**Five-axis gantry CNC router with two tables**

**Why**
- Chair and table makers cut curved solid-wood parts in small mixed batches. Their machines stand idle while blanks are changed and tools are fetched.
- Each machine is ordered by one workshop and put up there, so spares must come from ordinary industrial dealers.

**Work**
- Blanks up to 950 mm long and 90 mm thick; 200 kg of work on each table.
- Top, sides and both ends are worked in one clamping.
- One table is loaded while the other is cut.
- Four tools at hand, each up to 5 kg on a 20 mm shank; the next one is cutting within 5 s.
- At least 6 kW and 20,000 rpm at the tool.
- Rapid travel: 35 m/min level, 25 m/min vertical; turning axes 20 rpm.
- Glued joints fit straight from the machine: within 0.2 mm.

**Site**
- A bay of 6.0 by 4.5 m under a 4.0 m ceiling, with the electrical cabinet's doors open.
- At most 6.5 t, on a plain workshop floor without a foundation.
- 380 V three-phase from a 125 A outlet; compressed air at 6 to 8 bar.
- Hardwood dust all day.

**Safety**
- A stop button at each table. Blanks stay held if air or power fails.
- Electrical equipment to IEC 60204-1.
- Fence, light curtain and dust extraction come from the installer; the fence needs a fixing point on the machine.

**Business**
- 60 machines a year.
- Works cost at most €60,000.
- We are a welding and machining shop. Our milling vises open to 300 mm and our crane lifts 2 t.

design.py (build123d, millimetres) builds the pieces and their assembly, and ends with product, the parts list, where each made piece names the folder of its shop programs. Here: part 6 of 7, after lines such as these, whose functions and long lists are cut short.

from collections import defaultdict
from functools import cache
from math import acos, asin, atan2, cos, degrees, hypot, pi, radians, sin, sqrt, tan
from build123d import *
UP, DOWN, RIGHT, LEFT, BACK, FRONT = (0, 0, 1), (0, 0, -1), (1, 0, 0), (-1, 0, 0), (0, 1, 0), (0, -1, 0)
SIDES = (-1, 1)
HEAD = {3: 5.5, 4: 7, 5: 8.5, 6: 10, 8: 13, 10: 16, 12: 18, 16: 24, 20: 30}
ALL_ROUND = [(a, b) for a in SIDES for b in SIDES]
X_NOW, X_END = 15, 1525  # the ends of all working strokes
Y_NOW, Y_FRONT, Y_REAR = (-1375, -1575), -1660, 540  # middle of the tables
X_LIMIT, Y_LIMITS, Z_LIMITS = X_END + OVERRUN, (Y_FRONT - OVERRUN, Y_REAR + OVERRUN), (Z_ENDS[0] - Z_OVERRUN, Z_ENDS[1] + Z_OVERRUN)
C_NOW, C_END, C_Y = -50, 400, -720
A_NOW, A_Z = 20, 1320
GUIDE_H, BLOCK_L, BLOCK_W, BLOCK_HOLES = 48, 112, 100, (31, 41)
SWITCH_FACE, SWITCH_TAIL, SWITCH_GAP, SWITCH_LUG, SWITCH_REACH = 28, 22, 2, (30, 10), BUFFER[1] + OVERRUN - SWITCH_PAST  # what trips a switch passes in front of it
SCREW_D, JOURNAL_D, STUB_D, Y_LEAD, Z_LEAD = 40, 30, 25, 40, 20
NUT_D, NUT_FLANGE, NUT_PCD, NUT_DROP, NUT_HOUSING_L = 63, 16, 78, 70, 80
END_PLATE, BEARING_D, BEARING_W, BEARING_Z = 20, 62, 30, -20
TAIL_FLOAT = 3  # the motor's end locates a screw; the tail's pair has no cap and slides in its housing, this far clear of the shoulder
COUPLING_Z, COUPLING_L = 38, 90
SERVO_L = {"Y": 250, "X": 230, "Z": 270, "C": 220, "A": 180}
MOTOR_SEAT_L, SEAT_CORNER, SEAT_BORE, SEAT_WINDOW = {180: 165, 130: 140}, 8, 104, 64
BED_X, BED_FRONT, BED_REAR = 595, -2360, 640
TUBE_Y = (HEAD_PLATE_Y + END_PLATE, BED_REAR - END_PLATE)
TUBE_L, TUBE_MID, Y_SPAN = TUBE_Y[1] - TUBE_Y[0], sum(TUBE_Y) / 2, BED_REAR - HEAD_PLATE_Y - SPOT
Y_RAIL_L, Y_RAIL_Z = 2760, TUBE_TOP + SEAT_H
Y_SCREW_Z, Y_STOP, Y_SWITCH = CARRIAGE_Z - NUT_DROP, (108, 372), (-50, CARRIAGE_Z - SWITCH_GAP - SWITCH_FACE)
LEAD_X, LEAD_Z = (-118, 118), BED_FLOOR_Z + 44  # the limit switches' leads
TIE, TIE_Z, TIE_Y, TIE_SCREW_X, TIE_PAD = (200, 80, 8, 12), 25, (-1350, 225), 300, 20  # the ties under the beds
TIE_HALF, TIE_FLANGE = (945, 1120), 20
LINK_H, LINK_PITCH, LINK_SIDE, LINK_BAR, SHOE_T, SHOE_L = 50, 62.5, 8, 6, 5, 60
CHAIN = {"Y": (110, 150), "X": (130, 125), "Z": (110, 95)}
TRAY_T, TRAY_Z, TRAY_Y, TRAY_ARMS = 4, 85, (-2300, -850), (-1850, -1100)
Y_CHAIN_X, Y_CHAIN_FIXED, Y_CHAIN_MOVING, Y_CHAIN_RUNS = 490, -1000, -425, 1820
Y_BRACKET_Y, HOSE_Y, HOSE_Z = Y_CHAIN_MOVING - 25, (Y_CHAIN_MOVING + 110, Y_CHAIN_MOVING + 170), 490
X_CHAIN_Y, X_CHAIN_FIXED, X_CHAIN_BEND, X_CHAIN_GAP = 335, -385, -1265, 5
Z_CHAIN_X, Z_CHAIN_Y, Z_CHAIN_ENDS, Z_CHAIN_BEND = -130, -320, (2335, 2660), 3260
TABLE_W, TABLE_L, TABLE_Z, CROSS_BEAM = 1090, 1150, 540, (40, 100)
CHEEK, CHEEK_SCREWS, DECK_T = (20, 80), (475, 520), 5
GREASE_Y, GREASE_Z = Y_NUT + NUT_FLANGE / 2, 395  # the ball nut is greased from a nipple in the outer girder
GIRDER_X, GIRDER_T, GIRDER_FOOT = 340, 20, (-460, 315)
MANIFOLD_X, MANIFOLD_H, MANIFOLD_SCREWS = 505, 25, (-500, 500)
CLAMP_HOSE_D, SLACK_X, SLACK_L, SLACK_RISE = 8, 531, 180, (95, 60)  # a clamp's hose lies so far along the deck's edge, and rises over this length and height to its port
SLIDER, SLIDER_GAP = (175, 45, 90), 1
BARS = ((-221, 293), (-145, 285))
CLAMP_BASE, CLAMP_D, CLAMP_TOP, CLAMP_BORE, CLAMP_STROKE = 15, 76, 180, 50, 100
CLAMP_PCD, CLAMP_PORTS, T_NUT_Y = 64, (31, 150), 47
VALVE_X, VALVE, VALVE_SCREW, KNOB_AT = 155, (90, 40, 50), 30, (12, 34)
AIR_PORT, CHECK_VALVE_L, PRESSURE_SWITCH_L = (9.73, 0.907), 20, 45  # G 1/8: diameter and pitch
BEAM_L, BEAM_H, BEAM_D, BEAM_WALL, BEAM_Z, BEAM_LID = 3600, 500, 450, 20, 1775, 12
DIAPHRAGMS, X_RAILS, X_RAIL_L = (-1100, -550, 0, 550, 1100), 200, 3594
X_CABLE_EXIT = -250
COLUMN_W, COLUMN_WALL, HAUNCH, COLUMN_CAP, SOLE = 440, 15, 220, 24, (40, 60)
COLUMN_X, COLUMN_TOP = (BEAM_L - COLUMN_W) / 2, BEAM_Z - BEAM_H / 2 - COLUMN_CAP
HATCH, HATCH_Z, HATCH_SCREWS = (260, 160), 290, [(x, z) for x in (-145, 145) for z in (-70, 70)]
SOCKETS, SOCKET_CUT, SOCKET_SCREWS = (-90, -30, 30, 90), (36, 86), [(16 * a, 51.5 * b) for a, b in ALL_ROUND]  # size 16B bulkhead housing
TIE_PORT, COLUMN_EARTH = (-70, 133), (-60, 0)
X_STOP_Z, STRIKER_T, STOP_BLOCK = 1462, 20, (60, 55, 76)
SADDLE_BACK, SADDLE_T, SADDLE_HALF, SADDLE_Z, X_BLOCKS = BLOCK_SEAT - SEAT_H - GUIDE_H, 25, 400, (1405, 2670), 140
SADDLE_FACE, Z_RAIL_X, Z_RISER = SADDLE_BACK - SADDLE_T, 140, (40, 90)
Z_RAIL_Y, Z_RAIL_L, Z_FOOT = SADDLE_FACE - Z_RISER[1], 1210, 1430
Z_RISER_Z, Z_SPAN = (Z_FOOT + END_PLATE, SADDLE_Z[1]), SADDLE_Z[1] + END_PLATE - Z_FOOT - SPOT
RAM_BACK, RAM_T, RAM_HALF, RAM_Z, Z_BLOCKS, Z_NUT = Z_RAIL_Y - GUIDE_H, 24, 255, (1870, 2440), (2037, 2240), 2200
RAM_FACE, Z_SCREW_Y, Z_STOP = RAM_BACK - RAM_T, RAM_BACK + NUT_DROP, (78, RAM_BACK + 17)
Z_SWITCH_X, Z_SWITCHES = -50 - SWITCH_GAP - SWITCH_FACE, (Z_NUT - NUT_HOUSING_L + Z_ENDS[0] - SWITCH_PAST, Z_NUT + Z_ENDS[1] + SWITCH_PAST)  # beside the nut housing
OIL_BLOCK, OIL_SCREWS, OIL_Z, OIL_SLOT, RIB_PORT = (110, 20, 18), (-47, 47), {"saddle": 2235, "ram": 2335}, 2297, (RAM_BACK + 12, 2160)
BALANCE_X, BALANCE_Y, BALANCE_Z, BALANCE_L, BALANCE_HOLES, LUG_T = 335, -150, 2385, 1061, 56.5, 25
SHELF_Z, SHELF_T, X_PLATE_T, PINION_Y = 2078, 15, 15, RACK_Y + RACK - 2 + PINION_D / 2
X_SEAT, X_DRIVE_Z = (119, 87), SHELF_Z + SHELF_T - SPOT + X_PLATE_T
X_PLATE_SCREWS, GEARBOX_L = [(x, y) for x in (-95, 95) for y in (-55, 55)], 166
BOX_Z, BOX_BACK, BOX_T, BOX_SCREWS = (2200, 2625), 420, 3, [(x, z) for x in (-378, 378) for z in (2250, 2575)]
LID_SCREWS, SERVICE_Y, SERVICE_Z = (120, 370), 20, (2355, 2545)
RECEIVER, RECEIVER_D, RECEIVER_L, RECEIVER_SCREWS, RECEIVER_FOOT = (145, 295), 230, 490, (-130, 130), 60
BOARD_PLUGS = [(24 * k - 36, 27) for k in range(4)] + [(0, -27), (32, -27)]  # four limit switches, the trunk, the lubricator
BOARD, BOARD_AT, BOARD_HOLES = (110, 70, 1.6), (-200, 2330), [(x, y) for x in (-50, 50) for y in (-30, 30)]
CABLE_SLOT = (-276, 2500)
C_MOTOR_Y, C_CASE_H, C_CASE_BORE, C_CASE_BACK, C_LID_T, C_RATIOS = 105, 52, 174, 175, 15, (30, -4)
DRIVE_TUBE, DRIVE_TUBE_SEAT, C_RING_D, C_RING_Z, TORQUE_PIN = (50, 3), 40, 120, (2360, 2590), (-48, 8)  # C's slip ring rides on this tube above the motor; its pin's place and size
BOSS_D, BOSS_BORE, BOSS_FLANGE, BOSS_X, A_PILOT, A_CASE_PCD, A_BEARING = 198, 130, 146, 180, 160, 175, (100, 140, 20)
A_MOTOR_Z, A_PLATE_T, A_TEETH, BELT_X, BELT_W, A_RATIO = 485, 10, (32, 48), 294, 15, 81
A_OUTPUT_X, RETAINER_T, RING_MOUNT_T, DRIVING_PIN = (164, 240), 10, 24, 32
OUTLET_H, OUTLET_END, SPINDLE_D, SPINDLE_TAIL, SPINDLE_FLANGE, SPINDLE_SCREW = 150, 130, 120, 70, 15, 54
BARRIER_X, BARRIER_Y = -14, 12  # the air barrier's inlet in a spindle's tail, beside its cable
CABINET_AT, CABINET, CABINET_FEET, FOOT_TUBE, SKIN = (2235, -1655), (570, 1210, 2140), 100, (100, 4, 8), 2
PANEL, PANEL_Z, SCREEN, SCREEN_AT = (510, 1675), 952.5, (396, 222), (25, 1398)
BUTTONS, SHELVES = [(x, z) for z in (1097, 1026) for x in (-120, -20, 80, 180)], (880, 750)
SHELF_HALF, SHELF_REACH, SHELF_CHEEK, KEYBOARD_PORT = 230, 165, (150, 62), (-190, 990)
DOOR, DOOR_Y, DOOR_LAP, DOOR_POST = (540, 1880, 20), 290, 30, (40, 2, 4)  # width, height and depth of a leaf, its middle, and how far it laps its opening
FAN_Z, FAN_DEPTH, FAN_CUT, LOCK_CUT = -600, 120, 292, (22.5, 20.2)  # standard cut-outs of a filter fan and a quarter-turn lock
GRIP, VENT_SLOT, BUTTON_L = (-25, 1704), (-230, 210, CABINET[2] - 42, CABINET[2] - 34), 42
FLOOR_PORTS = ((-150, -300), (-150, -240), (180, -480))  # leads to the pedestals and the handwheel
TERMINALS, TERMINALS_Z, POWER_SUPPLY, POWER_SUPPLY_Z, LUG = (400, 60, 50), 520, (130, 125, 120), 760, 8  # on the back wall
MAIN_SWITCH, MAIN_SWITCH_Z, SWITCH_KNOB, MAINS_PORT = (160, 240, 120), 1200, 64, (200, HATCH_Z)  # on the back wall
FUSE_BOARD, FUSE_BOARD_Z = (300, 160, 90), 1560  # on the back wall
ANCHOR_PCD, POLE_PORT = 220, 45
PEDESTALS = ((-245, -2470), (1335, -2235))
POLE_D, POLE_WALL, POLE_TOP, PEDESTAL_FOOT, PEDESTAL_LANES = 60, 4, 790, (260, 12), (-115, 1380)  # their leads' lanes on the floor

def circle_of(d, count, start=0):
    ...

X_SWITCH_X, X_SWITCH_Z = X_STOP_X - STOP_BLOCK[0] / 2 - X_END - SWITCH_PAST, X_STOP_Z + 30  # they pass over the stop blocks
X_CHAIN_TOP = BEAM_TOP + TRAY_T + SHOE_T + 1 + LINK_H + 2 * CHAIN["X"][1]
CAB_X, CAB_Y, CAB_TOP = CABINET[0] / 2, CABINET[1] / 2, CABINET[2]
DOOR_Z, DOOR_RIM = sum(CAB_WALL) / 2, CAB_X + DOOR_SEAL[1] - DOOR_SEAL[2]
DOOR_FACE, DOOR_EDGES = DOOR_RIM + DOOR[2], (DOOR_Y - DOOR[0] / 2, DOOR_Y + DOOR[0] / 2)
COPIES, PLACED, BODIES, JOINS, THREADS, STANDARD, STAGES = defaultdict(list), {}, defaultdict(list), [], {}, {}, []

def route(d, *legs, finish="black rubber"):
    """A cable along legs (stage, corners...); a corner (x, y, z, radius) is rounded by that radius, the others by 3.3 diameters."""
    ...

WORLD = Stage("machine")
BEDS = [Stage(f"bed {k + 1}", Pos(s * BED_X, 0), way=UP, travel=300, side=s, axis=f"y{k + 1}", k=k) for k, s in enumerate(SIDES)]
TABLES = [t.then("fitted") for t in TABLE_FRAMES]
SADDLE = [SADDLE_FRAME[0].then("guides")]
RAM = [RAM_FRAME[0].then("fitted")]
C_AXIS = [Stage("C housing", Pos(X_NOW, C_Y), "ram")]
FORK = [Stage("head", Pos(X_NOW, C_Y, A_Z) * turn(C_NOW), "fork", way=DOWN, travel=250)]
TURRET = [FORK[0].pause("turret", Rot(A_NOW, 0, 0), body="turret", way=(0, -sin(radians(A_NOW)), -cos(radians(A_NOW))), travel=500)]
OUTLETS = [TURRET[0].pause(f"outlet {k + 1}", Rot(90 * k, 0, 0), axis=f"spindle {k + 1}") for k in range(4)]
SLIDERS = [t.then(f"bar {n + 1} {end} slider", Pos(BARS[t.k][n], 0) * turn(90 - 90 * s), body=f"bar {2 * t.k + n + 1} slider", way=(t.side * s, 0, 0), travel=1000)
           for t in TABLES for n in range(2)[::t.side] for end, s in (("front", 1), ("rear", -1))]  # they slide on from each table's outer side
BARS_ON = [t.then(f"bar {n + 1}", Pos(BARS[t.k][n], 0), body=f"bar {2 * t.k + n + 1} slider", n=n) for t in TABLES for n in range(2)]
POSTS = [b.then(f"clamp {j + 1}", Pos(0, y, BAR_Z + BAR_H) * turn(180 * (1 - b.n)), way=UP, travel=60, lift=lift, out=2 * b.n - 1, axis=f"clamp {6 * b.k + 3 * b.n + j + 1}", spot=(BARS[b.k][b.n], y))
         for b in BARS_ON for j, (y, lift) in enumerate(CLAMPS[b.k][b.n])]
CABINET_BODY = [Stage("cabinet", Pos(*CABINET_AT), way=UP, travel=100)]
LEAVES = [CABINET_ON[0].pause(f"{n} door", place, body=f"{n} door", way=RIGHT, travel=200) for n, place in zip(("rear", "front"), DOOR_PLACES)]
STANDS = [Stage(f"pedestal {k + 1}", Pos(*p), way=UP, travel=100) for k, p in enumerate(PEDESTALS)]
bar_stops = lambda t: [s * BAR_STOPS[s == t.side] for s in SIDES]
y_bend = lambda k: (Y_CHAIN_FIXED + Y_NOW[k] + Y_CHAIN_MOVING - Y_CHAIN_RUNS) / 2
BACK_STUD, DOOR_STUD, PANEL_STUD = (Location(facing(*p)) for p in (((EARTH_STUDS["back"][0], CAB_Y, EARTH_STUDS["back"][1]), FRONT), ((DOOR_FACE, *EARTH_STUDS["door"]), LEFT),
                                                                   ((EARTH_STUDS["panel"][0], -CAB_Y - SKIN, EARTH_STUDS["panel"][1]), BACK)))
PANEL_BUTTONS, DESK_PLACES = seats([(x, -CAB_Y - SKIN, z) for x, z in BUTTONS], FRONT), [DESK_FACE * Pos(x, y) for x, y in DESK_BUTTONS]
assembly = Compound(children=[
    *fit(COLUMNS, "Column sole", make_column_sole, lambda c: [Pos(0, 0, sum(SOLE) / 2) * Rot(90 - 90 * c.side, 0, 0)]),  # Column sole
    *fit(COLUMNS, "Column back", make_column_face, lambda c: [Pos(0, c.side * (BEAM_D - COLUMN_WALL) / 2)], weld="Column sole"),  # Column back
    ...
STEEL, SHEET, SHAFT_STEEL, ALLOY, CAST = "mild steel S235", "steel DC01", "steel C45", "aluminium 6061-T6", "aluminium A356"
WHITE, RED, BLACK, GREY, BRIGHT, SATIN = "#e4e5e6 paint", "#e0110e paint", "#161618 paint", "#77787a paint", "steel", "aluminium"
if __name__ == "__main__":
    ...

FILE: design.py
    MADE = {
        (STEEL, WHITE): "Column sole, Column back, Column front, Column outer wall, Column inner wall, Column rib, Column pad, Column cap, Buttress side, Buttress front, Connector plate, Hatch lid, "
                        "Rear tie, Front tie, Tie flange, Tie pad, Bed tube, Bed floor, Bed rib, Bed front plate, Left bed front plate, Bed rear plate, Plinth skirt, Plinth web, Nose arm, Foot bar, Tie bar, Y rail seat, "
                        "Tray arm, Tray bracket, Y chain tray, Chain hood, Chain hood end, Nose plate, Tail plate, Cover rib, Beam, Beam wall, Beam top, Diaphragm, X rail seat, Rack seat, Beam lid, Stop block, X chain tray, Saddle plate, Z rail seat, "
                        "Switch lug, Saddle foot, Striker, Cylinder lug, Motor shelf, Shelf gusset, Carriage, Girder, Cross beam, Ram plate, Ram rib, Ram foot, Chain post, Y chain bracket, X chain bracket, "
                        "Cabinet floor, Cabinet foot, Door post, Pedestal pole, Pedestal cleat",
        (STEEL, BLACK): "Saddle crown, Table deck, Bellows ledge, Z chain bracket, Cable mast",
        (STEEL, GREY): "Pedestal foot",
        (SHEET, WHITE): "Bed cover, Loop guard, Loop guard end, Loop guard wall, Drive housing, Drive housing floor, Drive housing roof, Drive housing lid, Cabinet side, Cabinet door frame, Cabinet door, Cabinet front, Cabinet back, Cabinet roof, Pedestal head, Pedestal side, Pedestal face",
        (SHEET, BLACK): "Ram guard, Operator panel, Keyboard shelf, Shelf bracket",
        (SHEET, RED): "Hood skirt, Hood deck, Hood shell, Hood lid",
        (SHAFT_STEEL, "blackened steel"): "Bearing housing, Bearing cap, Nut housing, Drive trunnion, Idle trunnion, Retaining cap, Cable sleeve",
        (SHAFT_STEEL, "chrome"): "Clamp rod",
        (CAST, WHITE): "C housing, Fork",
        (ALLOY, WHITE): "Turret hub, Turret outlet",
        (ALLOY, SATIN): "Y motor seat, Z motor seat, X motor plate, A motor plate, C gear case, C motor plate, Drive tube, Slip ring mount, Table cheek, Clamp base, Clamp body, Clamp plug, Clamp piston, Clamp rest, Clamp disc",
        (ALLOY, BLACK): "C flange, Bar slider",
        ("aluminium 6063-T6", GREY): "Clamp bar",
        ("acetal (POM)", "black plastic"): "Bar cap",
        ("ABS", "#e0110e plastic"): "Arm cover",
        ("FR4", "green"): "Switch board",
    }

    def male(d, pitch, z0, z1):
        return [{"male": True, "d": d, "pitch": pitch, "from": [0, 0, z0], "to": [0, 0, z1]}]

    def female(d, pitch, z0, z1):
        return [{**male(d, pitch, z0, z1)[0], "male": False}]

    def bought(sold_as, finish, material="steel", threads=(), **grams):
        """One bought unit; each keyword is one of its pieces (_ for a space) with its mass."""
        names = {n.replace("_", " "): g for n, g in grams.items()}
        return {n: {"bought": sold_as, "finish": finish, "material": material, "grams": g, "threads": THREADS[n] + list(threads if k == 0 else ())} for k, (n, g) in enumerate(names.items())}

    def screw_ends(span):
        tail = -span - TAIL_FLOAT
        return male(JOURNAL_D, 1.5, BEARING_Z + BEARING_W - 2, COUPLING_Z - 5) + male(JOURNAL_D, 1.5, tail - BEARING_Z - BEARING_W + 2, tail - COUPLING_Z + 5)

    PLASTIC, RUBBER, NYLON = "black plastic", "black rubber", "PA6-GF30"
    BOUGHT = {
        **STANDARD,
        "Foot nut": {"bought": "ISO4032 M24"}, "Switch nut": {"bought": "ISO4035 M12x1"}, "Beam dowel": {"bought": "ISO2338 16x40"}, "Driving pin": {"bought": "ISO2338 6x18"},
        "Rod seal": {"bought": "ORING 19.5x3"}, "Piston seal": {"bought": "ORING 45x3"},
        **bought("levelling foot M24 x 100 with 110 iron pad", "zinc steel", threads=male(24, 3, 28, 125), Column_foot=1400),
        **bought("levelling foot M24 x 165 with 110 iron pad", "zinc steel", threads=male(24, 3, 28, 190), Bed_foot=1650),
        **bought(f"profile rail, size 35, {Y_RAIL_L} long", BRIGHT, Y_rail=17400), **bought(f"profile rail, size 35, {X_RAIL_L} long", BRIGHT, X_rail=22600),
        **bought(f"profile rail, size 35, {Z_RAIL_L} long", BRIGHT, Z_rail=7500), **bought("flanged guide block, size 35, preloaded, double wipers", BRIGHT, Guide_block=1560),
        **bought(f"profile rail, size 20, {TABLE_W} long", BRIGHT, Bar_guide=2400), **bought("long guide block, size 20, with wipers", BRIGHT, Bar_block=390),
        **bought("ball screw 40 x 40 with flanged nut", BRIGHT, threads=screw_ends(Y_SPAN), Y_ball_screw=25500, Y_ball_nut=1900),
        **bought("ball screw 40 x 20 with flanged nut", BRIGHT, threads=screw_ends(Z_SPAN), Z_ball_screw=11500, Z_ball_nut=1900),
        **bought("sealed 60 degree angular contact bearing pair 30 x 62 x 30", BRIGHT, Screw_bearing_outer=230, Screw_bearing_inner=220),
        **bought("sealed ball bearing 61920, 100 x 140 x 20", BRIGHT, A_bearing_outer=420, A_bearing_inner=410),
        **bought("precision locknut M30 x 1.5", "blackened steel", threads=female(30, 1.5, 0, 20), Locknut=120),
        **bought("disc coupling 68 x 90 with clamp hubs, bores 25 and 35", SATIN, "aluminium", Y_coupling=720),
        **bought("disc coupling 68 x 90 with clamp hubs, bores 25 and 22", SATIN, "aluminium", Z_coupling=780),
        **bought("servo motor 400 V 3 kW 19 Nm 1500 rpm, 180 flange, absolute encoder", BLACK, Y_servo=15000, Y_rotor=5500),
        **bought("servo motor 400 V 2.3 kW 15 Nm 1500 rpm, 130 flange, absolute encoder", BLACK, X_servo=9500, X_rotor=3100),
        **bought("servo motor 400 V 2.3 kW 15 Nm 1500 rpm, 130 flange, 24 V spring brake, absolute encoder", BLACK, Z_servo=11000, Z_rotor=3400),
        **bought("servo motor 400 V 1.5 kW 5 Nm 3000 rpm, 130 flange, 24 V spring brake, absolute encoder", BLACK, C_servo=6500, C_rotor=2000),
        **bought("servo motor 400 V 1 kW 3.2 Nm 3000 rpm, 80 flange, 24 V spring brake, absolute encoder", BLACK, A_servo=3100, A_rotor=900),
        **bought("planetary gearbox 115, 6:1, output on taper roller bearings, with a clamp hub for the motor's shaft", BRIGHT, X_gearbox=4500, X_gearbox_output=1900, X_gearbox_input=900),
        **bought("helical rack set, module 2, with 24 tooth pinion and shrink disc clamp", "blackened steel", Rack=14200, Pinion=620),
        **bought("hollow cycloidal reducer 120:1, 980 Nm, with centre gear, and input gear with clamp hub", BRIGHT, C_reducer=8000, C_reducer_output=9000, C_centre_gear=2400, C_input_gear=300),
        **bought("cycloidal reducer 81:1, 412 Nm, sealed, with input shaft", BRIGHT, A_reducer=4000, A_reducer_output=4700, A_reducer_input=900),
        **bought("timing pulley HTD 5M, 32 teeth, flanged, with clamp bush", SATIN, "aluminium", Motor_pulley=110),
        **bought("timing pulley HTD 5M, 48 teeth, with clamp bush", SATIN, "aluminium", Reducer_pulley=230),
        **bought("timing belt HTD 5M 1170 x 15", RUBBER, "rubber CR", A_belt=70),
        **bought("slip ring, 16 x 20 A and 8 signal ways, with one air way", BLACK, "aluminium", Slip_ring=1900, Slip_ring_rotor=900),
        **bought("slip ring, 20 x 20 A, 10 signal ways and one encoder channel, with one air way and a clamp hub", BLACK, "aluminium", C_slip_ring=4200, C_slip_ring_rotor=1800),
        **bought("cartridge spindle motor 380 V 7.5 kW 24000 rpm, ER32 collet clamp, cooled by its own fan, IP54, thermal switch", BLACK, Spindle=8900, Spindle_shaft=3600),
        **bought("air inlet mesh 96 x 54 in its frame", BLACK, "aluminium", Air_mesh=25),
        **bought("carbide-tipped disc cutter 160 x 16 on a 20 arbor", "blackened steel", Disc_cutter=2500), **bought("carbide router bit 20 x 105", "blackened steel", Router_bit=240),
        **bought("air cylinder ISO 15552, 63 bore, 940 stroke", "#d5d6d8 paint", "aluminium", Balance_rod=3000, Balance_cylinder=5500),
        **bought("floating joint M16 x 1.5", "blackened steel", Floating_joint=520),
        **bought("silencer G 3/8", PLASTIC, "PP", male(16.66, 1.337, -9, 0), Silencer=45),
        **bought("air receiver 17 litres, 10 bar, with check valve and safety valve", GREY, Air_receiver=9000),
        **bought("precision air regulator with gauge and pressure switch", "#3a3a3c paint", "aluminium", Air_regulator=600),
        **bought("oil lubricator 24 V 0.5 litre with level switch", "#b9c0dc plastic", "PC", Lubricator=900),
        **bought("oil distributor, five metered outlets and a through way for 4 tube", "brass", "brass", Oil_distributor=280),
        **bought("urethane buffer 25 x 30, M8", "#b5ad55 plastic", "TPU", male(8, 1.25, -12, 0), Z_buffer=26),
        **bought("urethane buffer 50 x 50, M10", "#b5ad55 plastic", "TPU", male(10, 1.5, -15, 0), Buffer=130),
        **bought("inductive limit switch M12, range 4, 24 V PNP, normally closed", "nickel", "brass", male(12, 1, -SWITCH_TAIL, SWITCH_FACE), Limit_switch=30),
        **bought("cable chain 38 x 94, R150, left table", PLASTIC, NYLON, Left_table_chain=4300), **bought("cable chain 38 x 94, R150, right table", PLASTIC, NYLON, Right_table_chain=4300),
        **bought("cable chain 38 x 114, R125", PLASTIC, NYLON, X_chain=4200), **bought("cable chain 38 x 94, R95", PLASTIC, NYLON, Z_chain=3200),
        **bought("chain end bracket 110", BLACK, Y_chain_shoe=380, Z_chain_shoe=380), **bought("chain end bracket 130", BLACK, X_chain_shoe=430),
        **bought("way cover bellows 380 x 135, coated fabric, closed 60, open 950", "black fabric", "fabric", Bellows=900),
        **bought("spacer 6.6 x 14 x 25", "zinc steel", Ledge_spacer=23), **bought("spacer 3.2 x 6 x 8", "white plastic", "PA6", Board_spacer=0.2),
        **bought("hexagon post M5 x 42, male and female", "zinc steel", threads=male(5, 0.8, -10, 0), Cover_post=27),
        **bought("lip seal 60 x 80 x 8", RUBBER, "rubber NBR", Sleeve_seal=25), **bought("bonded seal M8, 8.7 x 14 x 1", "zinc steel", Bonded_seal=0.7),
        **bought("filter vent M32 x 1.5", PLASTIC, "PA6", male(32, 1.5, -12, 0), Filter_vent=10),
        **bought("cable grip M50 with six-hole insert", PLASTIC, "PA6", male(50, 1.5, -14, 0), Cable_grip=50), **bought("gland nut M50 x 1.5", PLASTIC, "PA6", female(50, 1.5, 0, 7), Grip_nut=10),
        **bought("sintered bronze bush 20 x 25 x 20", "bronze", "sintered bronze", Rod_bush=25),
        **bought("push-in air fitting M5 for 6 tube", "nickel", "brass", male(5, 0.8, -4, 0), Air_fitting=6),
        **bought("5/2 hand valve with detent, 10 bar", "#a4a5a7 paint", "aluminium", Hand_valve=380), **bought("knob 30 with M8 stud", "#d21812 plastic", "PA6", male(8, 1.25, -12, 4), Valve_knob=15),
        **bought("air manifold strip, 5 ports", BLACK, "aluminium", Air_manifold=1400),
        **bought("hand rail clamp for size 20, holding 1200 N", "blackened steel", threads=male(8, 1.25, 0, 24), Lock_screw=50, Rail_clamp=220),
        **bought("check valve G 1/8 with push-in fitting for 8 tube", "nickel", "brass", male(*AIR_PORT, -7, 0), Check_valve=22),
        **bought("pressure switch G 1/8, 24 V, set to 5 bar", "nickel", "brass", male(*AIR_PORT, -7, 0), Pressure_switch=45),
        **bought("grease nipple DIN 71412 M6", "zinc steel", threads=male(6, 1, -5.5, 0), Grease_nipple=3), **bought("grease relief plug M6, 0.3 bar", "zinc steel", threads=male(6, 1, -5.5, 0), Relief_plug=4),
        **bought("snap-in plug for a 36 hole in a 20 wall", "#e4e5e6 plastic", "LDPE", Hole_plug=8),
        "T-nut": {"bought": "T-slot nut DIN 508 M8 x 14", "finish": "blackened steel", "material": "steel", "grams": 45, "threads": THREADS["T-nut"]},
        **bought("heavy-duty connector, size 16B, with plug and hood", GREY, "aluminium", Trunk_socket=450),
        **bought("18 inch panel monitor 24 V", "#9a8f33 plastic", "ABS", Screen=3800), **bought("industrial keyboard", PLASTIC, "ABS", Keyboard=900),
        **bought("handwheel pendant 24 V", PLASTIC, "ABS", Handwheel=450), **bought("recessed grip 28 x 120", PLASTIC, "ABS", Recessed_grip=25),
        **bought("emergency stop button 22 mm, two break contacts", "#d21812 plastic", "PA6", male(22, 1, -BUTTON_L, 0), Stop_button=55),
        **bought("push button 22 mm, green", "#2d9a4c plastic", "PA6", male(22, 1, -BUTTON_L, 0), Start_button=35),
        **bought("push button 22 mm, white", "#e8d8d4 plastic", "PA6", male(22, 1, -BUTTON_L, 0), Push_button=35),
        **bought("terminal strip on its rail, 60 ways, the feeders' for 76 A, with earth terminals", "#8d9093 plastic", "PA6", Terminal_strip=900),
        **bought("power supply 380 V to 24 V, 10 A, fused", SATIN, "aluminium", Power_supply=1100),
        **bought("main switch with 125 A circuit breaker, three-pole, lockable handle", "#8d9093 plastic", "PA6", Main_switch=2400),
        **bought("fuse board, 125 A busbar with three-pole circuit breakers of 50, 2 x 25 and 6 A, finger-safe", "#8d9093 plastic", "PA6", Fuse_board=2600),
        **bought("toothed washer DIN 6798 A, M8", "zinc steel", Toothed_washer=0.7),
        **bought("weld-on hinge 16 x 100 with a drive-in pin and a stop at 120 degrees", WHITE, Leaf_hinge=85, Frame_hinge=80, Hinge_pin=50),
        **bought("quarter-turn lock 22 mm with wing handle and detent", BLACK, "zinc", male(22, 1.5, -18, 0), Door_lock=35, Lock_handle=55),
        **bought("lock nut M22 x 1.5", "zinc steel", threads=female(22, 1.5, 0, 6), Door_lock_nut=14), **bought("cam 45 for a quarter-turn lock", "zinc steel", Lock_cam=21),
        **bought("self-adhesive foam seal 12 x 6", RUBBER, "foam", Door_seal=50), **bought("self-adhesive filter mat G3, 10 thick", "#8d9093 plastic", "foam", Vent_mat=5),
        **bought("filter fan 24 V 75 W, 700 m3/h, IP54, with finger guard, for a 292 cut-out", "#d5d6d8 plastic", "ABS", Filter_fan=3100),
        **bought("outlet filter, IP54, for a 292 cut-out", "#d5d6d8 plastic", "ABS", Outlet_filter=650),
        **bought("mains plug CEE 125 A, 400 V, five-pole, with 5G35 cord", "#8d9093 plastic", "PA6", Mains_plug=1500),
        **bought("cable gland M50 x 1.5 for a cord of 30 to 38", PLASTIC, "PA6", male(50, 1.5, -14, 0), Mains_gland=55),
        **bought("rubber grommet for a 16 hole in a 3 wall", RUBBER, "rubber EPDM", Small_bush=1.5), **bought("rubber grommet for a 32 hole in a 3 wall", RUBBER, "rubber EPDM", Large_bush=3),
        **bought("rubber grommet for a 50 hole in a 20 wall", RUBBER, "rubber EPDM", Long_bush=12), **bought("rubber grommet for a 16 hole in a 2 wall", RUBBER, "rubber EPDM", Panel_bush=1.4),
        **bought("button nut M22 x 1", PLASTIC, "PA6", female(22, 1, 0, 6), Button_nut=3),
    }
    BOUGHT["Balance rod"].update(finish="chrome", material="steel", threads=male(16, 1.5, RAM_Z[0] + 48, RAM_Z[0] + 70))

    (saddle,), (ram,), (head,), (turret,), (c_axis,) = SADDLE, RAM, FORK, TURRET, C_AXIS
    LEFT_IN = (-COLUMN_X + COLUMN_W / 2, BEAM_D / 2 - TIE_PORT[0], TIE_PORT[1])  # inside the left column, before the way out to the tie
    X_RUNS, X_LOOP = (X_CHAIN_TOP - LINK_H / 2 - 2 * CHAIN["X"][1], X_CHAIN_TOP - LINK_H / 2), X_CHAIN_BEND - X_NOW - CHAIN["X"][1]
    Z_RUNS, Z_LOOP = (Z_CHAIN_X - 2 * CHAIN["Z"][1], Z_CHAIN_X), Z_CHAIN_BEND + CHAIN["Z"][1]
    BOARD_TOP, X_SOCKET_Z, GREEN_YELLOW = SADDLE_BACK + 22, X_DRIVE_Z + GEARBOX_L + SERVO_L["X"] - 65, "#8fbf26 plastic"
    RECEIVER_Z = BOX_Z[0] + BOX_T + 5 + RECEIVER_D / 2

    def to_saddle(d, socket, lane, *legs, tier=0, **more):
        """From a socket up the left column, along the beam and through the X chain, in which it has its lane and its tier."""
        x, y, r, port = SOCKETS[socket] - COLUMN_X - tier, X_CHAIN_Y + lane, CHAIN["X"][1] + tier, lane + 22 * ((lane > 20) - (lane < -20))
        rising, leaving, level, low, high = BEAM_D / 2 + port, (X_CABLE_EXIT - tier, X_CHAIN_Y + port), BEAM_Z + tier, X_RUNS[0] - tier, X_RUNS[1] + tier
        return route(d, (WORLD, (x, BEAM_D - 18, HATCH_Z + 0.7 * lane), (x, rising, HATCH_Z + 0.7 * lane), (-COLUMN_X - tier, rising, 560), (-COLUMN_X - tier, rising, level),
                         (-1250, y, level), (-480, y, level), (*leaving, level), (*leaving, low), (X_CHAIN_FIXED + 30, y, low), (X_CHAIN_FIXED, y, low)),
                     (saddle, (X_LOOP - tier, y, low, r), (X_LOOP - tier, y, high, r), (-SADDLE_HALF, y, high)), *legs, **more)

    def through_z_chain(level, lane, tier=0):
        """Through the slot in the saddle and the Z chain."""
        x, y, r = Z_RUNS[0] - tier, Z_CHAIN_Y + lane, CHAIN["Z"][1] + tier
        return (saddle, (CABLE_SLOT[0] - tier, y, level), (x, y, Z_CHAIN_ENDS[1] - 20), (x, y, Z_CHAIN_ENDS[1] + 20)), (ram, (x, y, Z_LOOP + tier, r), (Z_RUNS[1] + tier, y, Z_LOOP + tier, r))

    def to_ram(d, socket, lane, level, z_lane, *legs, tier=0):
        return to_saddle(d, socket, lane, (saddle, *[(CABLE_SLOT[0] - tier, X_CHAIN_Y + lane, z) for z in (X_RUNS[1] + tier, level)]), *through_z_chain(level, z_lane, tier), *legs, tier=tier)

    def to_fork(d, socket, lane, level, z_lane, rise, way, *corners, tier=0):
        """On up inside the hood, and down through the grip to C's slip ring; and from its rotor down the tube and the sleeve."""
        low = 2140 - z_lane
        return [to_ram(d, socket, lane, level, z_lane, (c_axis, (Z_CHAIN_X + tier, Z_CHAIN_Y + z_lane - C_Y, low), (*rise, low), (*rise, 2725), (*way, 2725), (*way, C_RING_Z[1])), tier=tier),
                route(d, (head, (*way, C_RING_Z[0] - A_Z), *corners))]

    def to_idle_arm(d, lane, level, z_lane, way, tier=0):
        """A spindle's cable or the air barrier's tube, as far as the slip ring of A."""
        (x, y), rise = way, (tier - 125, -1.4 * z_lane)
        return to_fork(d, 1, lane, level, z_lane, rise, way, (x, y, 487 - 1.3 * x), (1.3 * x - 242, y, 487 - 1.3 * x), (1.3 * x - 242, y, 60), tier=tier)

    def to_beds(d, socket, lane, *legs, **more):
        """From a socket out of the foot of the left column, onto the rear tie."""
        x, y, z = SOCKETS[socket] - COLUMN_X, LEFT_IN[1] + lane[0], LEFT_IN[2] + lane[1]
        return route(d, (WORLD, (x, BEAM_D - 18, HATCH_Z - 35), (x, y, HATCH_Z - 35), (x, y, z), (-TIE_HALF[1] + 10, y, z)), *legs, **more)

    def bed_cables(bed, table):
        k, s, y, z = bed.k, bed.side, LEFT_IN[1], LEFT_IN[2]
        socket_y, r = BED_REAR + MOTOR_SEAT_L[180] + SERVO_L["Y"] - 65, CHAIN["Y"][1]
        low, loop, chain = TRAY_Z + LINK_H / 2, y_bend(k) - r, s * Y_CHAIN_X
        beside, across = chain - s * 20, HOSE_Y[1] - 12  # the pressure switch's lead
        back = lambda x, lane, level: [(x, y + lane, level), (x, y + 70, level), (x, y + 130, 60), (x, BED_REAR + 60, 60)]
        to_switch = lambda x, at: [(x, at, LEAD_Z), (Y_SWITCH[0], at, LEAD_Z), (Y_SWITCH[0], at, Y_SWITCH[1] - SWITCH_TAIL)]
        return [
            to_beds(13, 0, (14 - 14 * k, -12), (bed, *back(-200, 14 - 14 * k, z - 12)[:3], (-200, socket_y, 60), (-200, socket_y, Y_SCREW_Z), (-112, socket_y, Y_SCREW_Z))),
            to_beds(5, 2, (16 - 6 * k, 2), (bed, *back(LEAD_X[1], 16 - 6 * k, z + 2), (LEAD_X[1], BED_REAR + 60, LEAD_Z), *to_switch(LEAD_X[1], TUBE_Y[1] - SWITCH_REACH))),
            to_beds(5, 2, (4 - 6 * k, 2), (bed, *back(LEAD_X[0], 4 - 6 * k, z + 2), *[(LEAD_X[0], BED_REAR + v, LEAD_Z) for v in (60, -60)], (-100, 350, LEAD_Z), *to_switch(-100, TUBE_Y[0] + SWITCH_REACH))),
            to_beds(10, 3, (-14, 5 - 13 * k), (bed, (s * 445, y - 14, z + 5 - 13 * k), (s * 445, -780, z), (chain, -900, low), (chain, loop, low, r), (chain, loop, low + 2 * r, r)),
                    (table, (chain, Y_CHAIN_MOVING, low + 2 * r), (s * MANIFOLD_X, HOSE_Y[0], low + 2 * r), (s * MANIFOLD_X, HOSE_Y[0], TABLE_Z + DECK_T))),
            to_beds(5, 2, (10 - 6 * k, 10), (bed, (s * 432, y + 10 - 6 * k, z + 10), (s * 432, -780, z), (beside, -900, low), (beside, loop, low, r), (beside, loop, low + 2 * r, r)),
                    (table, (beside, Y_CHAIN_MOVING, low + 2 * r), (beside, across, low + 2 * r), (beside, across, HOSE_Z), (-s * 420, across, HOSE_Z),
                     *[(-s * x, HOSE_Y[0], level) for x, level in ((460, 460), (MANIFOLD_X, 460), (MANIFOLD_X, TABLE_Z + DECK_T - PRESSURE_SWITCH_L))])),
            route(4, (table, *[(s * x, GREASE_Y, level) for x, level in ((GIRDER_X, GREASE_Z), (330, GREASE_Z), (305, GREASE_Z - 10), (0, GREASE_Z - 10), (0, Y_SCREW_Z + 35))]), finish="clear"),
            route(10, (table, *[(a * MANIFOLD_X, HOSE_Y[1], level) for a, level in ((-1, TABLE_Z + DECK_T), (-1, HOSE_Z), (1, HOSE_Z), (1, TABLE_Z + DECK_T))])),
        ]

    def clamp_hoses(post):
        """The supply hose loops down beside the manifold, where it has slack for the bar's whole range."""
        reach, inner, inward = SLACK_X - post.out * post.spot[0], VALVE_X - VALVE[0] / 2, 1 if post.spot[1] < 0 else -1
        aside = -inward * sqrt(max(0, 150 ** 2 - (reach - VALVE_X) ** 2))
        lands, lying, top = post.spot[1] + aside, TABLE_Z + DECK_T + CLAMP_HOSE_D / 2, TABLE_Z + DECK_T + MANIFOLD_H
        port = lands + inward * SLACK_L
        return [route(CLAMP_HOSE_D, (post, (VALVE_X, 0, CLAMP_BASE + VALVE[2] + CHECK_VALVE_L), (VALVE_X, 0, 150, 65), (reach, post.out * aside, 150, 65)),
                      (TABLES[post.k], (post.out * SLACK_X, lands, lying, 50), (post.out * SLACK_X, port - inward * SLACK_RISE[0], lying),
                       *[(post.out * MANIFOLD_X, port, z) for z in (top + SLACK_RISE[1], top)])),
                route(6, (post, (CLAMP_D / 2 + 16, 0, CLAMP_PORTS[0]), (inner, 0, CLAMP_PORTS[0]))),
                route(6, (post, (CLAMP_D / 2 + 16, 0, CLAMP_PORTS[1]), (82, 0, CLAMP_PORTS[1]), (82, 0, 52), (inner, 0, 52)))]

    def to_board(k, side, level, *corners):
        """A limit switch's lead: up the saddle's face, through its window, and down to the board."""
        x, z, lane, face = BOARD_AT[0] - BOARD_PLUGS[k][0], BOARD_AT[1] + BOARD_PLUGS[k][1] + 3, 12 * k - 18, SADDLE_FACE - 6
        return route(4, (saddle, *corners, (side, face, level), (lane, face, level), (lane, BOARD_TOP + 10, level), (x, BOARD_TOP - 6, level), (x, BOARD_TOP - 6, z)))

    def from_x_switch(s):
        y = -STOP_BLOCK[1] - SWITCH_GAP - SWITCH_FACE - SWITCH_TAIL
        return [(s * X_SWITCH_X, y, X_SWITCH_Z), (s * X_SWITCH_X, y - 18, X_SWITCH_Z), (s * X_SWITCH_X, y - 18, X_SWITCH_Z + 35), (s * 108, SADDLE_FACE - 6, 1590)]

    def from_z_switch(z):
        y = SADDLE_FACE - SWITCH_REACH
        return [(Z_SWITCH_X - SWITCH_TAIL, y, z), (-116, y, z), (-116, y, z + 43)]

    def oil_lines():
        """From the lubricator to the saddle's distributor and the X blocks, and on to the ram's, the Z blocks and the Z nut."""
        (w, h, t), port, clear = OIL_BLOCK, (SERVICE_Y + 15, SERVICE_Z[1] - 95), {"finish": "clear"}
        y, z, front, level = SADDLE_BACK + t / 2, OIL_Z["saddle"], RAM_FACE - t / 2, OIL_Z["ram"]
        inward = lambda x, behind: [(x, front, level - h / 2), (x, front, OIL_SLOT), (x, behind, OIL_SLOT), (x, behind, 2255)]
        return [
            route(4, (saddle, (-SADDLE_HALF - 30, port[0], SERVICE_Z[1] - 70), (-SADDLE_HALF - 30, *port), (-375, *port), (-375, port[0], z), (-120, y, z), (-w / 2, y, z)), **clear),
            *[route(4, (saddle, (s * x, y, z - h / 2), (s * x, y, rail), (s * (X_BLOCKS - BLOCK_L / 2), y, rail)), **clear) for s in SIDES for x, rail in ((12, BEAM_Z - X_RAILS), (24, BEAM_Z + X_RAILS))],
            route(4, (saddle, (0, y, z + h / 2), (0, y, 2400), (CABLE_SLOT[0], -10, 2400), (CABLE_SLOT[0], -10, 2495)), *through_z_chain(2495, 40),
                  (ram, (Z_CHAIN_X, Z_CHAIN_Y + 40, OIL_SLOT), (-85, Z_CHAIN_Y + 40, OIL_SLOT), (-85, front, level), (-w / 2, front, level)), **clear),
            *[route(4, (ram, *inward(s * x, behind), (s * 59, behind, 2225), (s * 59, behind, RIB_PORT[1]), (s * Z_RAIL_X, behind, RIB_PORT[1]), (s * Z_RAIL_X, behind, end)), **clear)
              for s in SIDES for x, behind, end in ((12, RIB_PORT[0] - 3, Z_BLOCKS[0] + BLOCK_L / 2), (24, RIB_PORT[0] + 3, Z_BLOCKS[1] - BLOCK_L / 2))],
            route(4, (ram, *inward(0, RIB_PORT[0]), (0, Z_SCREW_Y - 29, 2235), (0, Z_SCREW_Y - 29, Z_NUT + NUT_FLANGE)), **clear),
        ]

    taken = []

    def to_terminal(d, *corners, before=(), **more):
        """A lead in the cabinet, to the next free place on the terminal strip."""
        taken.append(d + 3)
        x, y = sum(taken) - (taken[-1] + TERMINALS[0]) / 2, CAB_Y - SKIN - TERMINALS[2]
        return route(d, *before, (cabinet, *corners, (x, y - 120, TERMINALS_Z), (x, y, TERMINALS_Z)), **more)

    def off_stud(stud, reach=130):
        return [tuple((stud * Pos(0, 0, z)).position) for z in (16, reach)]

    def from_door(d, leaf, *corners, **more):
        """A lead that leaves a door beside its hinges, and hangs in a loop to the frame."""
        x, y, z = leaf.toward(corners[-1])
        z += DOOR_Z
        return to_terminal(d, (x - 110, y, z - 260, 55), (x - 110, y, z - 60), (x - 170, y, z - 60), before=[(leaf, *corners), (cabinet, (x, y, z - 260, 55))], **more)

    def feeder(d, x):
        """From a breaker of the fuse board, down beside the main switch."""
        return to_terminal(d, (x, WALL_Y, FUSE_FOOT), (x, WALL_Y, 1000), (x, CAB_Y - 175, 860))

    def behind_button(place, depth, z=0):
        return tuple((Pos(0, 0, z) * place * Pos(0, 0, -BUTTON_L - depth)).position)

    def pedestal_leads(k, stand):
        (stop, *others), port, along = DESK_PLACES, FLOOR_PORTS[k], TIE_Y[0] + 115 - 15 * k
        lane = PEDESTAL_LANES[k] - PEDESTALS[k][0]
        down = [behind_button(stop, 0, POLE_TOP), behind_button(stop, 22, POLE_TOP), (0, 0, POLE_TOP + 20), (0, 0, POLE_PORT), (0, 75, POLE_PORT), (0, 190, 4.5), (lane, 330, 4.5), (lane, along - PEDESTALS[k][1], 4.5)]
        return [to_terminal(7, (port[0], along - CABINET_AT[1], 4.5), (*port, 4.5), (*port, 200), before=[(stand, *down)]),
                *[route(3, (stand, *[behind_button(button, depth, POLE_TOP) for button, depth in ((b, 0), (b, 16), (stop, 16), (stop, 0))])) for b in others]]

    cabinet, WALL_Y, FUSE_FOOT, SWITCH_FOOT = CABINET_BODY[0], CAB_Y - 50, FUSE_BOARD_Z - FUSE_BOARD[1] / 2, MAIN_SWITCH_Z - MAIN_SWITCH[1] / 2
    A_WAY, *SPINDLE_WAYS = circle_of(26, 5)  # five cables lie round the air tube in the sleeve
    Z_SOCKET_Z, TIER = SADDLE_Z[1] + END_PLATE + MOTOR_SEAT_L[130] + SERVO_L["Z"] - 65, 6.5
    # Supply: 380 V three-phase, 60 A at full load and 120 A at most, through cord, gland and main switch with its 125 A breaker, and at the cord's 35 mm2 on to the fuse board.
    #   There each thinner feeder has its own breaker: servo rail 50 A on 10 mm2, each inverter 25 A on 4 mm2, power supply 6 A on 1.5 mm2.
    #   Back wall, doors, panel and left column have an earth stud or screw each, with a toothed washer on bare metal; saddle, ram and head are earthed by the protective cores of their motors' cables; the pedestals carry 24 V only.
    # The controller (drives, inverters, contactors, safety relay) and the air service unit stand in the cabinet; they are left out, and their leads end at the terminal strip
    # Rail 400 V, 50 A, behind two contactors, socket 1: six servo drives, 34 A together. One hybrid cable each for power, brake and encoder, rated for chains:
    #   Y1 and Y2 (7.5 A, 23 A peak, 4G2.5), X and Z (6 A, 18 A peak, 4G1.5), C (4 A, 4G1.5), A (2.6 A, 4G0.75, through the slip ring of C).
    # Rail 0 to 380 V, 800 Hz, 2 x 16 A, socket 2: two inverters and a contactor for each spindle; a screened 4G2.5 with a pair for the thermal switch to each, and the air barrier's tube, through the slip rings of C and A.
    #   From the rotor of A's ring a tube of 4 takes the air on to each spindle. No cable twists, and the thickest in the Z chain bends at 7.4 diameters.
    # Rail 24 V, 10 A, from the power supply through the terminal strip, socket 3: brakes of Z, C and A from their drives' outputs (0.9, 0.8 and 0.5 A); eight limit switches, lubricator and three pressure switches on the controller's inputs,
    #   those of the saddle through the switch board (0.5 A fuse); filter fan (3.1 A), screen, keyboard, buttons and handwheel at the terminal strip.
    # Air, 6 to 8 bar, socket 4: clamp valves at 6 bar. A check valve keeps each clamp shut if the supply fails, and the table's pressure switch then stops the feed.
    #   The regulator fills the receiver to 4.8 bar with the ram at the top; at the bottom the cylinders have pressed it to 7 bar, so that they bear 2.7 to 3.9 kN of the head's 3.6.
    # Oil: the lubricator feeds the X and Z blocks and the Z nut; the Y nuts and C's gears are greased at their nipples, and the Y blocks and the rack by hand.
    # The three stop buttons open two channels of a safety relay, which stops the drives, drops both contactors and sets the brakes; the clamps stay shut. The installer's fence and light curtain open the same circuit.
    CABLES = [
        to_saddle(12, 0, 26, (saddle, (-150, X_CHAIN_Y + 26, X_RUNS[1]), (-150, X_CHAIN_Y + 26, X_SOCKET_Z), (-150, 205, X_SOCKET_Z), (0, 205, X_SOCKET_Z), (0, PINION_Y + 87, X_SOCKET_Z))),
        to_saddle(12, 0, 38, (saddle, (-170, X_CHAIN_Y + 38, X_RUNS[1]), (-170, X_CHAIN_Y + 38, 2575), (-170, -20, 2575), (-40, -20, 2575), (-40, -20, 2760), (0, 30, 2880), (0, 30, Z_SOCKET_Z), (0, Z_SCREW_Y + 87, Z_SOCKET_Z))),
        to_ram(12, 0, 50, 2515, 5, (c_axis, (Z_CHAIN_X, Z_CHAIN_Y + 5 - C_Y, 2252), (0, 330, 2252), (0, C_MOTOR_Y + 87, 2252))),
        *to_fork(10, 0, -39, 2540, 25, (-95, 95), A_WAY, (*A_WAY, A_MOTOR_Z), (A_WAY[0], -105, A_MOTOR_Z), (155, -105, A_MOTOR_Z), (155, -62, A_MOTOR_Z)),
        *[c for (a, b), way in zip(ALL_ROUND, SPINDLE_WAYS) for c in to_idle_arm(12, a * TIER, 2464.5 + a * TIER, a * TIER - 24.5, way, b * TIER)],
        *to_idle_arm(6, -17, 2445, -41, (0, 0)),
        *[route(12, (o, (-BOSS_X - RETAINER_T, 0, 10), (0, 0, 10, 36), (0, 0, SPINDLE_TAIL - 14))) for o in OUTLETS],
        *[route(4, (o, (-BOSS_X - RETAINER_T, BARRIER_Y, BARRIER_Y), (BARRIER_X, BARRIER_Y, BARRIER_Y), (BARRIER_X, BARRIER_Y, SPINDLE_TAIL))) for o in OUTLETS],
        to_saddle(7, 2, -27, (saddle, (BOARD_AT[0], X_CHAIN_Y - 27, X_RUNS[1]), (BOARD_AT[0], 200, 2240), (BOARD_AT[0], BOARD_TOP - 6, 2240), (BOARD_AT[0], BOARD_TOP - 6, BOARD_AT[1] - 30))),
        *[to_board(k, s * 108, 2455 + 6 * k, *from_x_switch(s)) for k, s in enumerate(SIDES)],
        to_board(2, -116, 2467, *from_z_switch(Z_SWITCHES[0]), (-116, SADDLE_FACE - 6, 1750)),
        to_board(3, -116, Z_SWITCHES[1] + 43, *from_z_switch(Z_SWITCHES[1])),
        to_saddle(10, 3, -51, (saddle, (-350, X_CHAIN_Y - 51, X_RUNS[1]), (-350, SERVICE_Y + 15, SERVICE_Z[0] - 85), (-SADDLE_HALF - 36, SERVICE_Y + 15, SERVICE_Z[0] - 85), (-SADDLE_HALF - 36, SERVICE_Y + 15, SERVICE_Z[0] - 28))),
        route(10, (saddle, (-SADDLE_HALF - 36, SERVICE_Y - 15, SERVICE_Z[0] - 28), (-SADDLE_HALF - 36, SERVICE_Y - 15, SERVICE_Z[0] - 85), (-250, SERVICE_Y - 15, SERVICE_Z[0] - 85), (-185, RECEIVER[1], RECEIVER_Z), (RECEIVER[0] - RECEIVER_L / 2, RECEIVER[1], RECEIVER_Z))),
        *[route(10, (saddle, (RECEIVER[0] + s * 60, RECEIVER[1], RECEIVER_Z + RECEIVER_D / 2), (RECEIVER[0] + s * 60, RECEIVER[1], 2560), (s * 300, 200, 2560), (s * 300, -20, 2560), (s * 300, -20, 2700), (s * 425, -60, 2700),
                     (s * 425, BALANCE_Y, 2700), (s * 425, BALANCE_Y, BALANCE_Z + 20), (s * (BALANCE_X + 37.5), BALANCE_Y, BALANCE_Z + 20))) for s in SIDES],
        route(5, (saddle, (-SADDLE_HALF - 30, SERVICE_Y - 15, SERVICE_Z[1] - 70), *[(x, SERVICE_Y - 15, SERVICE_Z[1] - 95) for x in (-SADDLE_HALF - 30, -330)], (-330, SERVICE_Y - 15, 2250),
                  *[(BOARD_AT[0] - BOARD_PLUGS[5][0], BOARD_TOP - 6, z) for z in (2250, BOARD_AT[1] - 30)])),
        route(4, (saddle, *[(-SADDLE_HALF - 30, SERVICE_Y - y, z) for y, z in ((28, SERVICE_Z[0]), (60, SERVICE_Z[0]), (60, SERVICE_Z[1] - 40), (34, SERVICE_Z[1] - 40))])),
        *oil_lines(),
        *[c for bed, table in zip(BEDS, TABLES) for c in bed_cables(bed, table)],
        *[c for post in POSTS for c in clamp_hoses(post)],
        *[route(d, (WORLD, (x - COLUMN_X, BEAM_D + 68, HATCH_Z), (x - COLUMN_X, 1150 - x / 2, HATCH_Z), (x - COLUMN_X, 1150 - x / 2, d / 2 + 1), (CABINET_AT[0] - x, 1150 - x / 2, d / 2 + 1)),
                (cabinet, (-x, CAB_Y + 260, d / 2 + 1), (-x, CAB_Y + 260, HATCH_Z), (-x, CAB_Y + 64, HATCH_Z))) for x, d in zip(SOCKETS, (36, 32, 14, 14))],
        *[c for k, stand in enumerate(STANDS) for c in pedestal_leads(k, stand)],
        to_terminal(7, (210, -CAB_Y - 115, SHELVES[1] + 32), (262, -CAB_Y - 115, SHELVES[1] + 32), (262, -CAB_Y - 40, 400), (270, -CAB_Y - 85, 300), (180, -CAB_Y - 30, 50), (*FLOOR_PORTS[2], 50), (*FLOOR_PORTS[2], 200)),
        *[to_terminal(4, behind_button(b, 0), behind_button(b, 60)) for b in PANEL_BUTTONS],
        to_terminal(7, *[(SCREEN_AT[0], y - CAB_Y, SCREEN_AT[1]) for y in (40, 120)]),
        to_terminal(5, *[(KEYBOARD_PORT[0], y - CAB_Y, z) for y, z in ((-25, SHELVES[0] + 29), (-25, KEYBOARD_PORT[1]), (60, KEYBOARD_PORT[1]))]),
        feeder(20, -135), feeder(16, -112), feeder(16, -94),
        to_terminal(7, *[(20, CAB_Y - SKIN - POWER_SUPPLY[2] - y, POWER_SUPPLY_Z) for y in (0, 60)]),
        *[to_terminal(d, *[(-x, CAB_Y - y, HATCH_Z) for y in (22, 170)]) for x, d in zip(SOCKETS[2::-1], (14, 20, 20))],
        route(36, (cabinet, *[(MAINS_PORT[0], CAB_Y + y, z) for y, z in ((480, 65), (330, 65), (180, MAINS_PORT[1]), (-150, MAINS_PORT[1]), (-150, 700))], (30, CAB_Y - 65, 950), (30, CAB_Y - 65, SWITCH_FOOT))),
        route(36, (cabinet, (30, WALL_Y, SWITCH_FOOT + MAIN_SWITCH[1]), (30, WALL_Y, FUSE_FOOT))),
        route(7, (cabinet, (100, WALL_Y, FUSE_FOOT), (100, WALL_Y, POWER_SUPPLY_Z), (POWER_SUPPLY[0] / 2, WALL_Y, POWER_SUPPLY_Z))),

        to_terminal(8, (-45, CAB_Y - 65, SWITCH_FOOT), (-45, CAB_Y - 65, 950), (-45, CAB_Y - 175, 900), finish=GREEN_YELLOW),
        to_terminal(8, *off_stud(BACK_STUD), finish=GREEN_YELLOW), to_terminal(5, *off_stud(PANEL_STUD), finish=GREEN_YELLOW),
        *[from_door(5, leaf, *off_stud(DOOR_STUD, 70), finish=GREEN_YELLOW) for leaf in LEAVES],
        from_door(5, LEAVES[0], *[(DOOR_FACE - x, y, FAN_Z + z) for x, y, z in ((FAN_DEPTH, DOOR_Y, 0), (FAN_DEPTH + 20, DOOR_Y, 0), (FAN_DEPTH + 20, DOOR_Y, 170), (70, 400, 700), (70, 460, 700))]),
        route(8, (WORLD, (SOCKETS[0] - COLUMN_X, BEAM_D - 18, HATCH_Z + 35), (SOCKETS[0] - COLUMN_X, 360, HATCH_Z + 35), *[(-COLUMN_X - COLUMN_EARTH[0], BEAM_D / 2 + y, SOLE[1] + 5) for y in (100, 6.5)]), finish=GREEN_YELLOW),
    ]

    def hinge(name, on, moves, stage, at=(0, 0, 0), axis=UP, **more):
        return {"name": name, "type": "hinge", "on": on, "moves": moves, "at": stage.at(*at), "axis": stage.toward(axis), **more}

    def slide(name, on, moves, stage, at, axis, low, high, **more):
        return {"name": name, "type": "slide", "on": on, "moves": moves, "at": stage.at(*at), "axis": list(axis), "range": [low, high], **more}

    def geared(follows, drive, ratio, *between):
        return {"follows": follows, "drive": drive, "ratio": ratio, "between": list(between), "unit": True}

    def drive(joint, motor, k, rated, speed, brake=False, limit=float("inf")):
        return {"joint": joint, "by": [f"{motor} servo-{k}", f"{motor} rotor-{k}"], "rated": round(rated), "peak": round(min(2.8 * rated, limit)), "speed": speed, "brake": brake}

    Y_RANGES = [[end - y for end in Y_LIMITS] for y in Y_NOW]
    X_RANGE, A_GEARING = (-X_LIMIT - X_NOW, X_LIMIT - X_NOW), A_RATIO * A_TEETH[1] / A_TEETH[0]
    spin = lambda turns: {o.axis: 360 * turns for o in OUTLETS}
    bar_end = lambda b, j: bar_stops(b)[j] - SIDES[j] * (HEAD[6] + SLIDER[0]) / 2
    bar_range = lambda b: [x - BARS[b.k][b.n] for x in ((bar_end(b, 0), BARS[b.k][1] - SLIDER[0]), (BARS[b.k][0] + SLIDER[0], bar_end(b, 1)))[b.n]]
    on_bar = lambda b, name: next(s for s in SLIDERS if s.body == b.body).copies[name][0]
    bar_stop = lambda b, j: f"Bar stop-{4 * b.k + 2 * j + 1}" if j == b.n else on_bar(BARS_ON[2 * b.k + j], "Bar slider")
    first = lambda stage, *names: [stage.copies[name][0] for name in names]

    product = {
        "name": "Five-axis gantry CNC router with two tables",
        "yearly": 60,
        "pieces": {**{n: {"folder": n.lower().replace(" ", "_"), "material": m, "finish": f} for (m, f), names in MADE.items() for n in names.split(", ")}, **BOUGHT},
        "bodies": BODIES,  # a cable chain rolls between two bodies, and is listed with one of them
        # The welds are MIG fillets, and TIG on sheet. Screws are class 12.9, button heads 10.9, and go in with threadlocker; air fittings, and the faces of C's gear case, with sealant.
        "joins": JOINS,
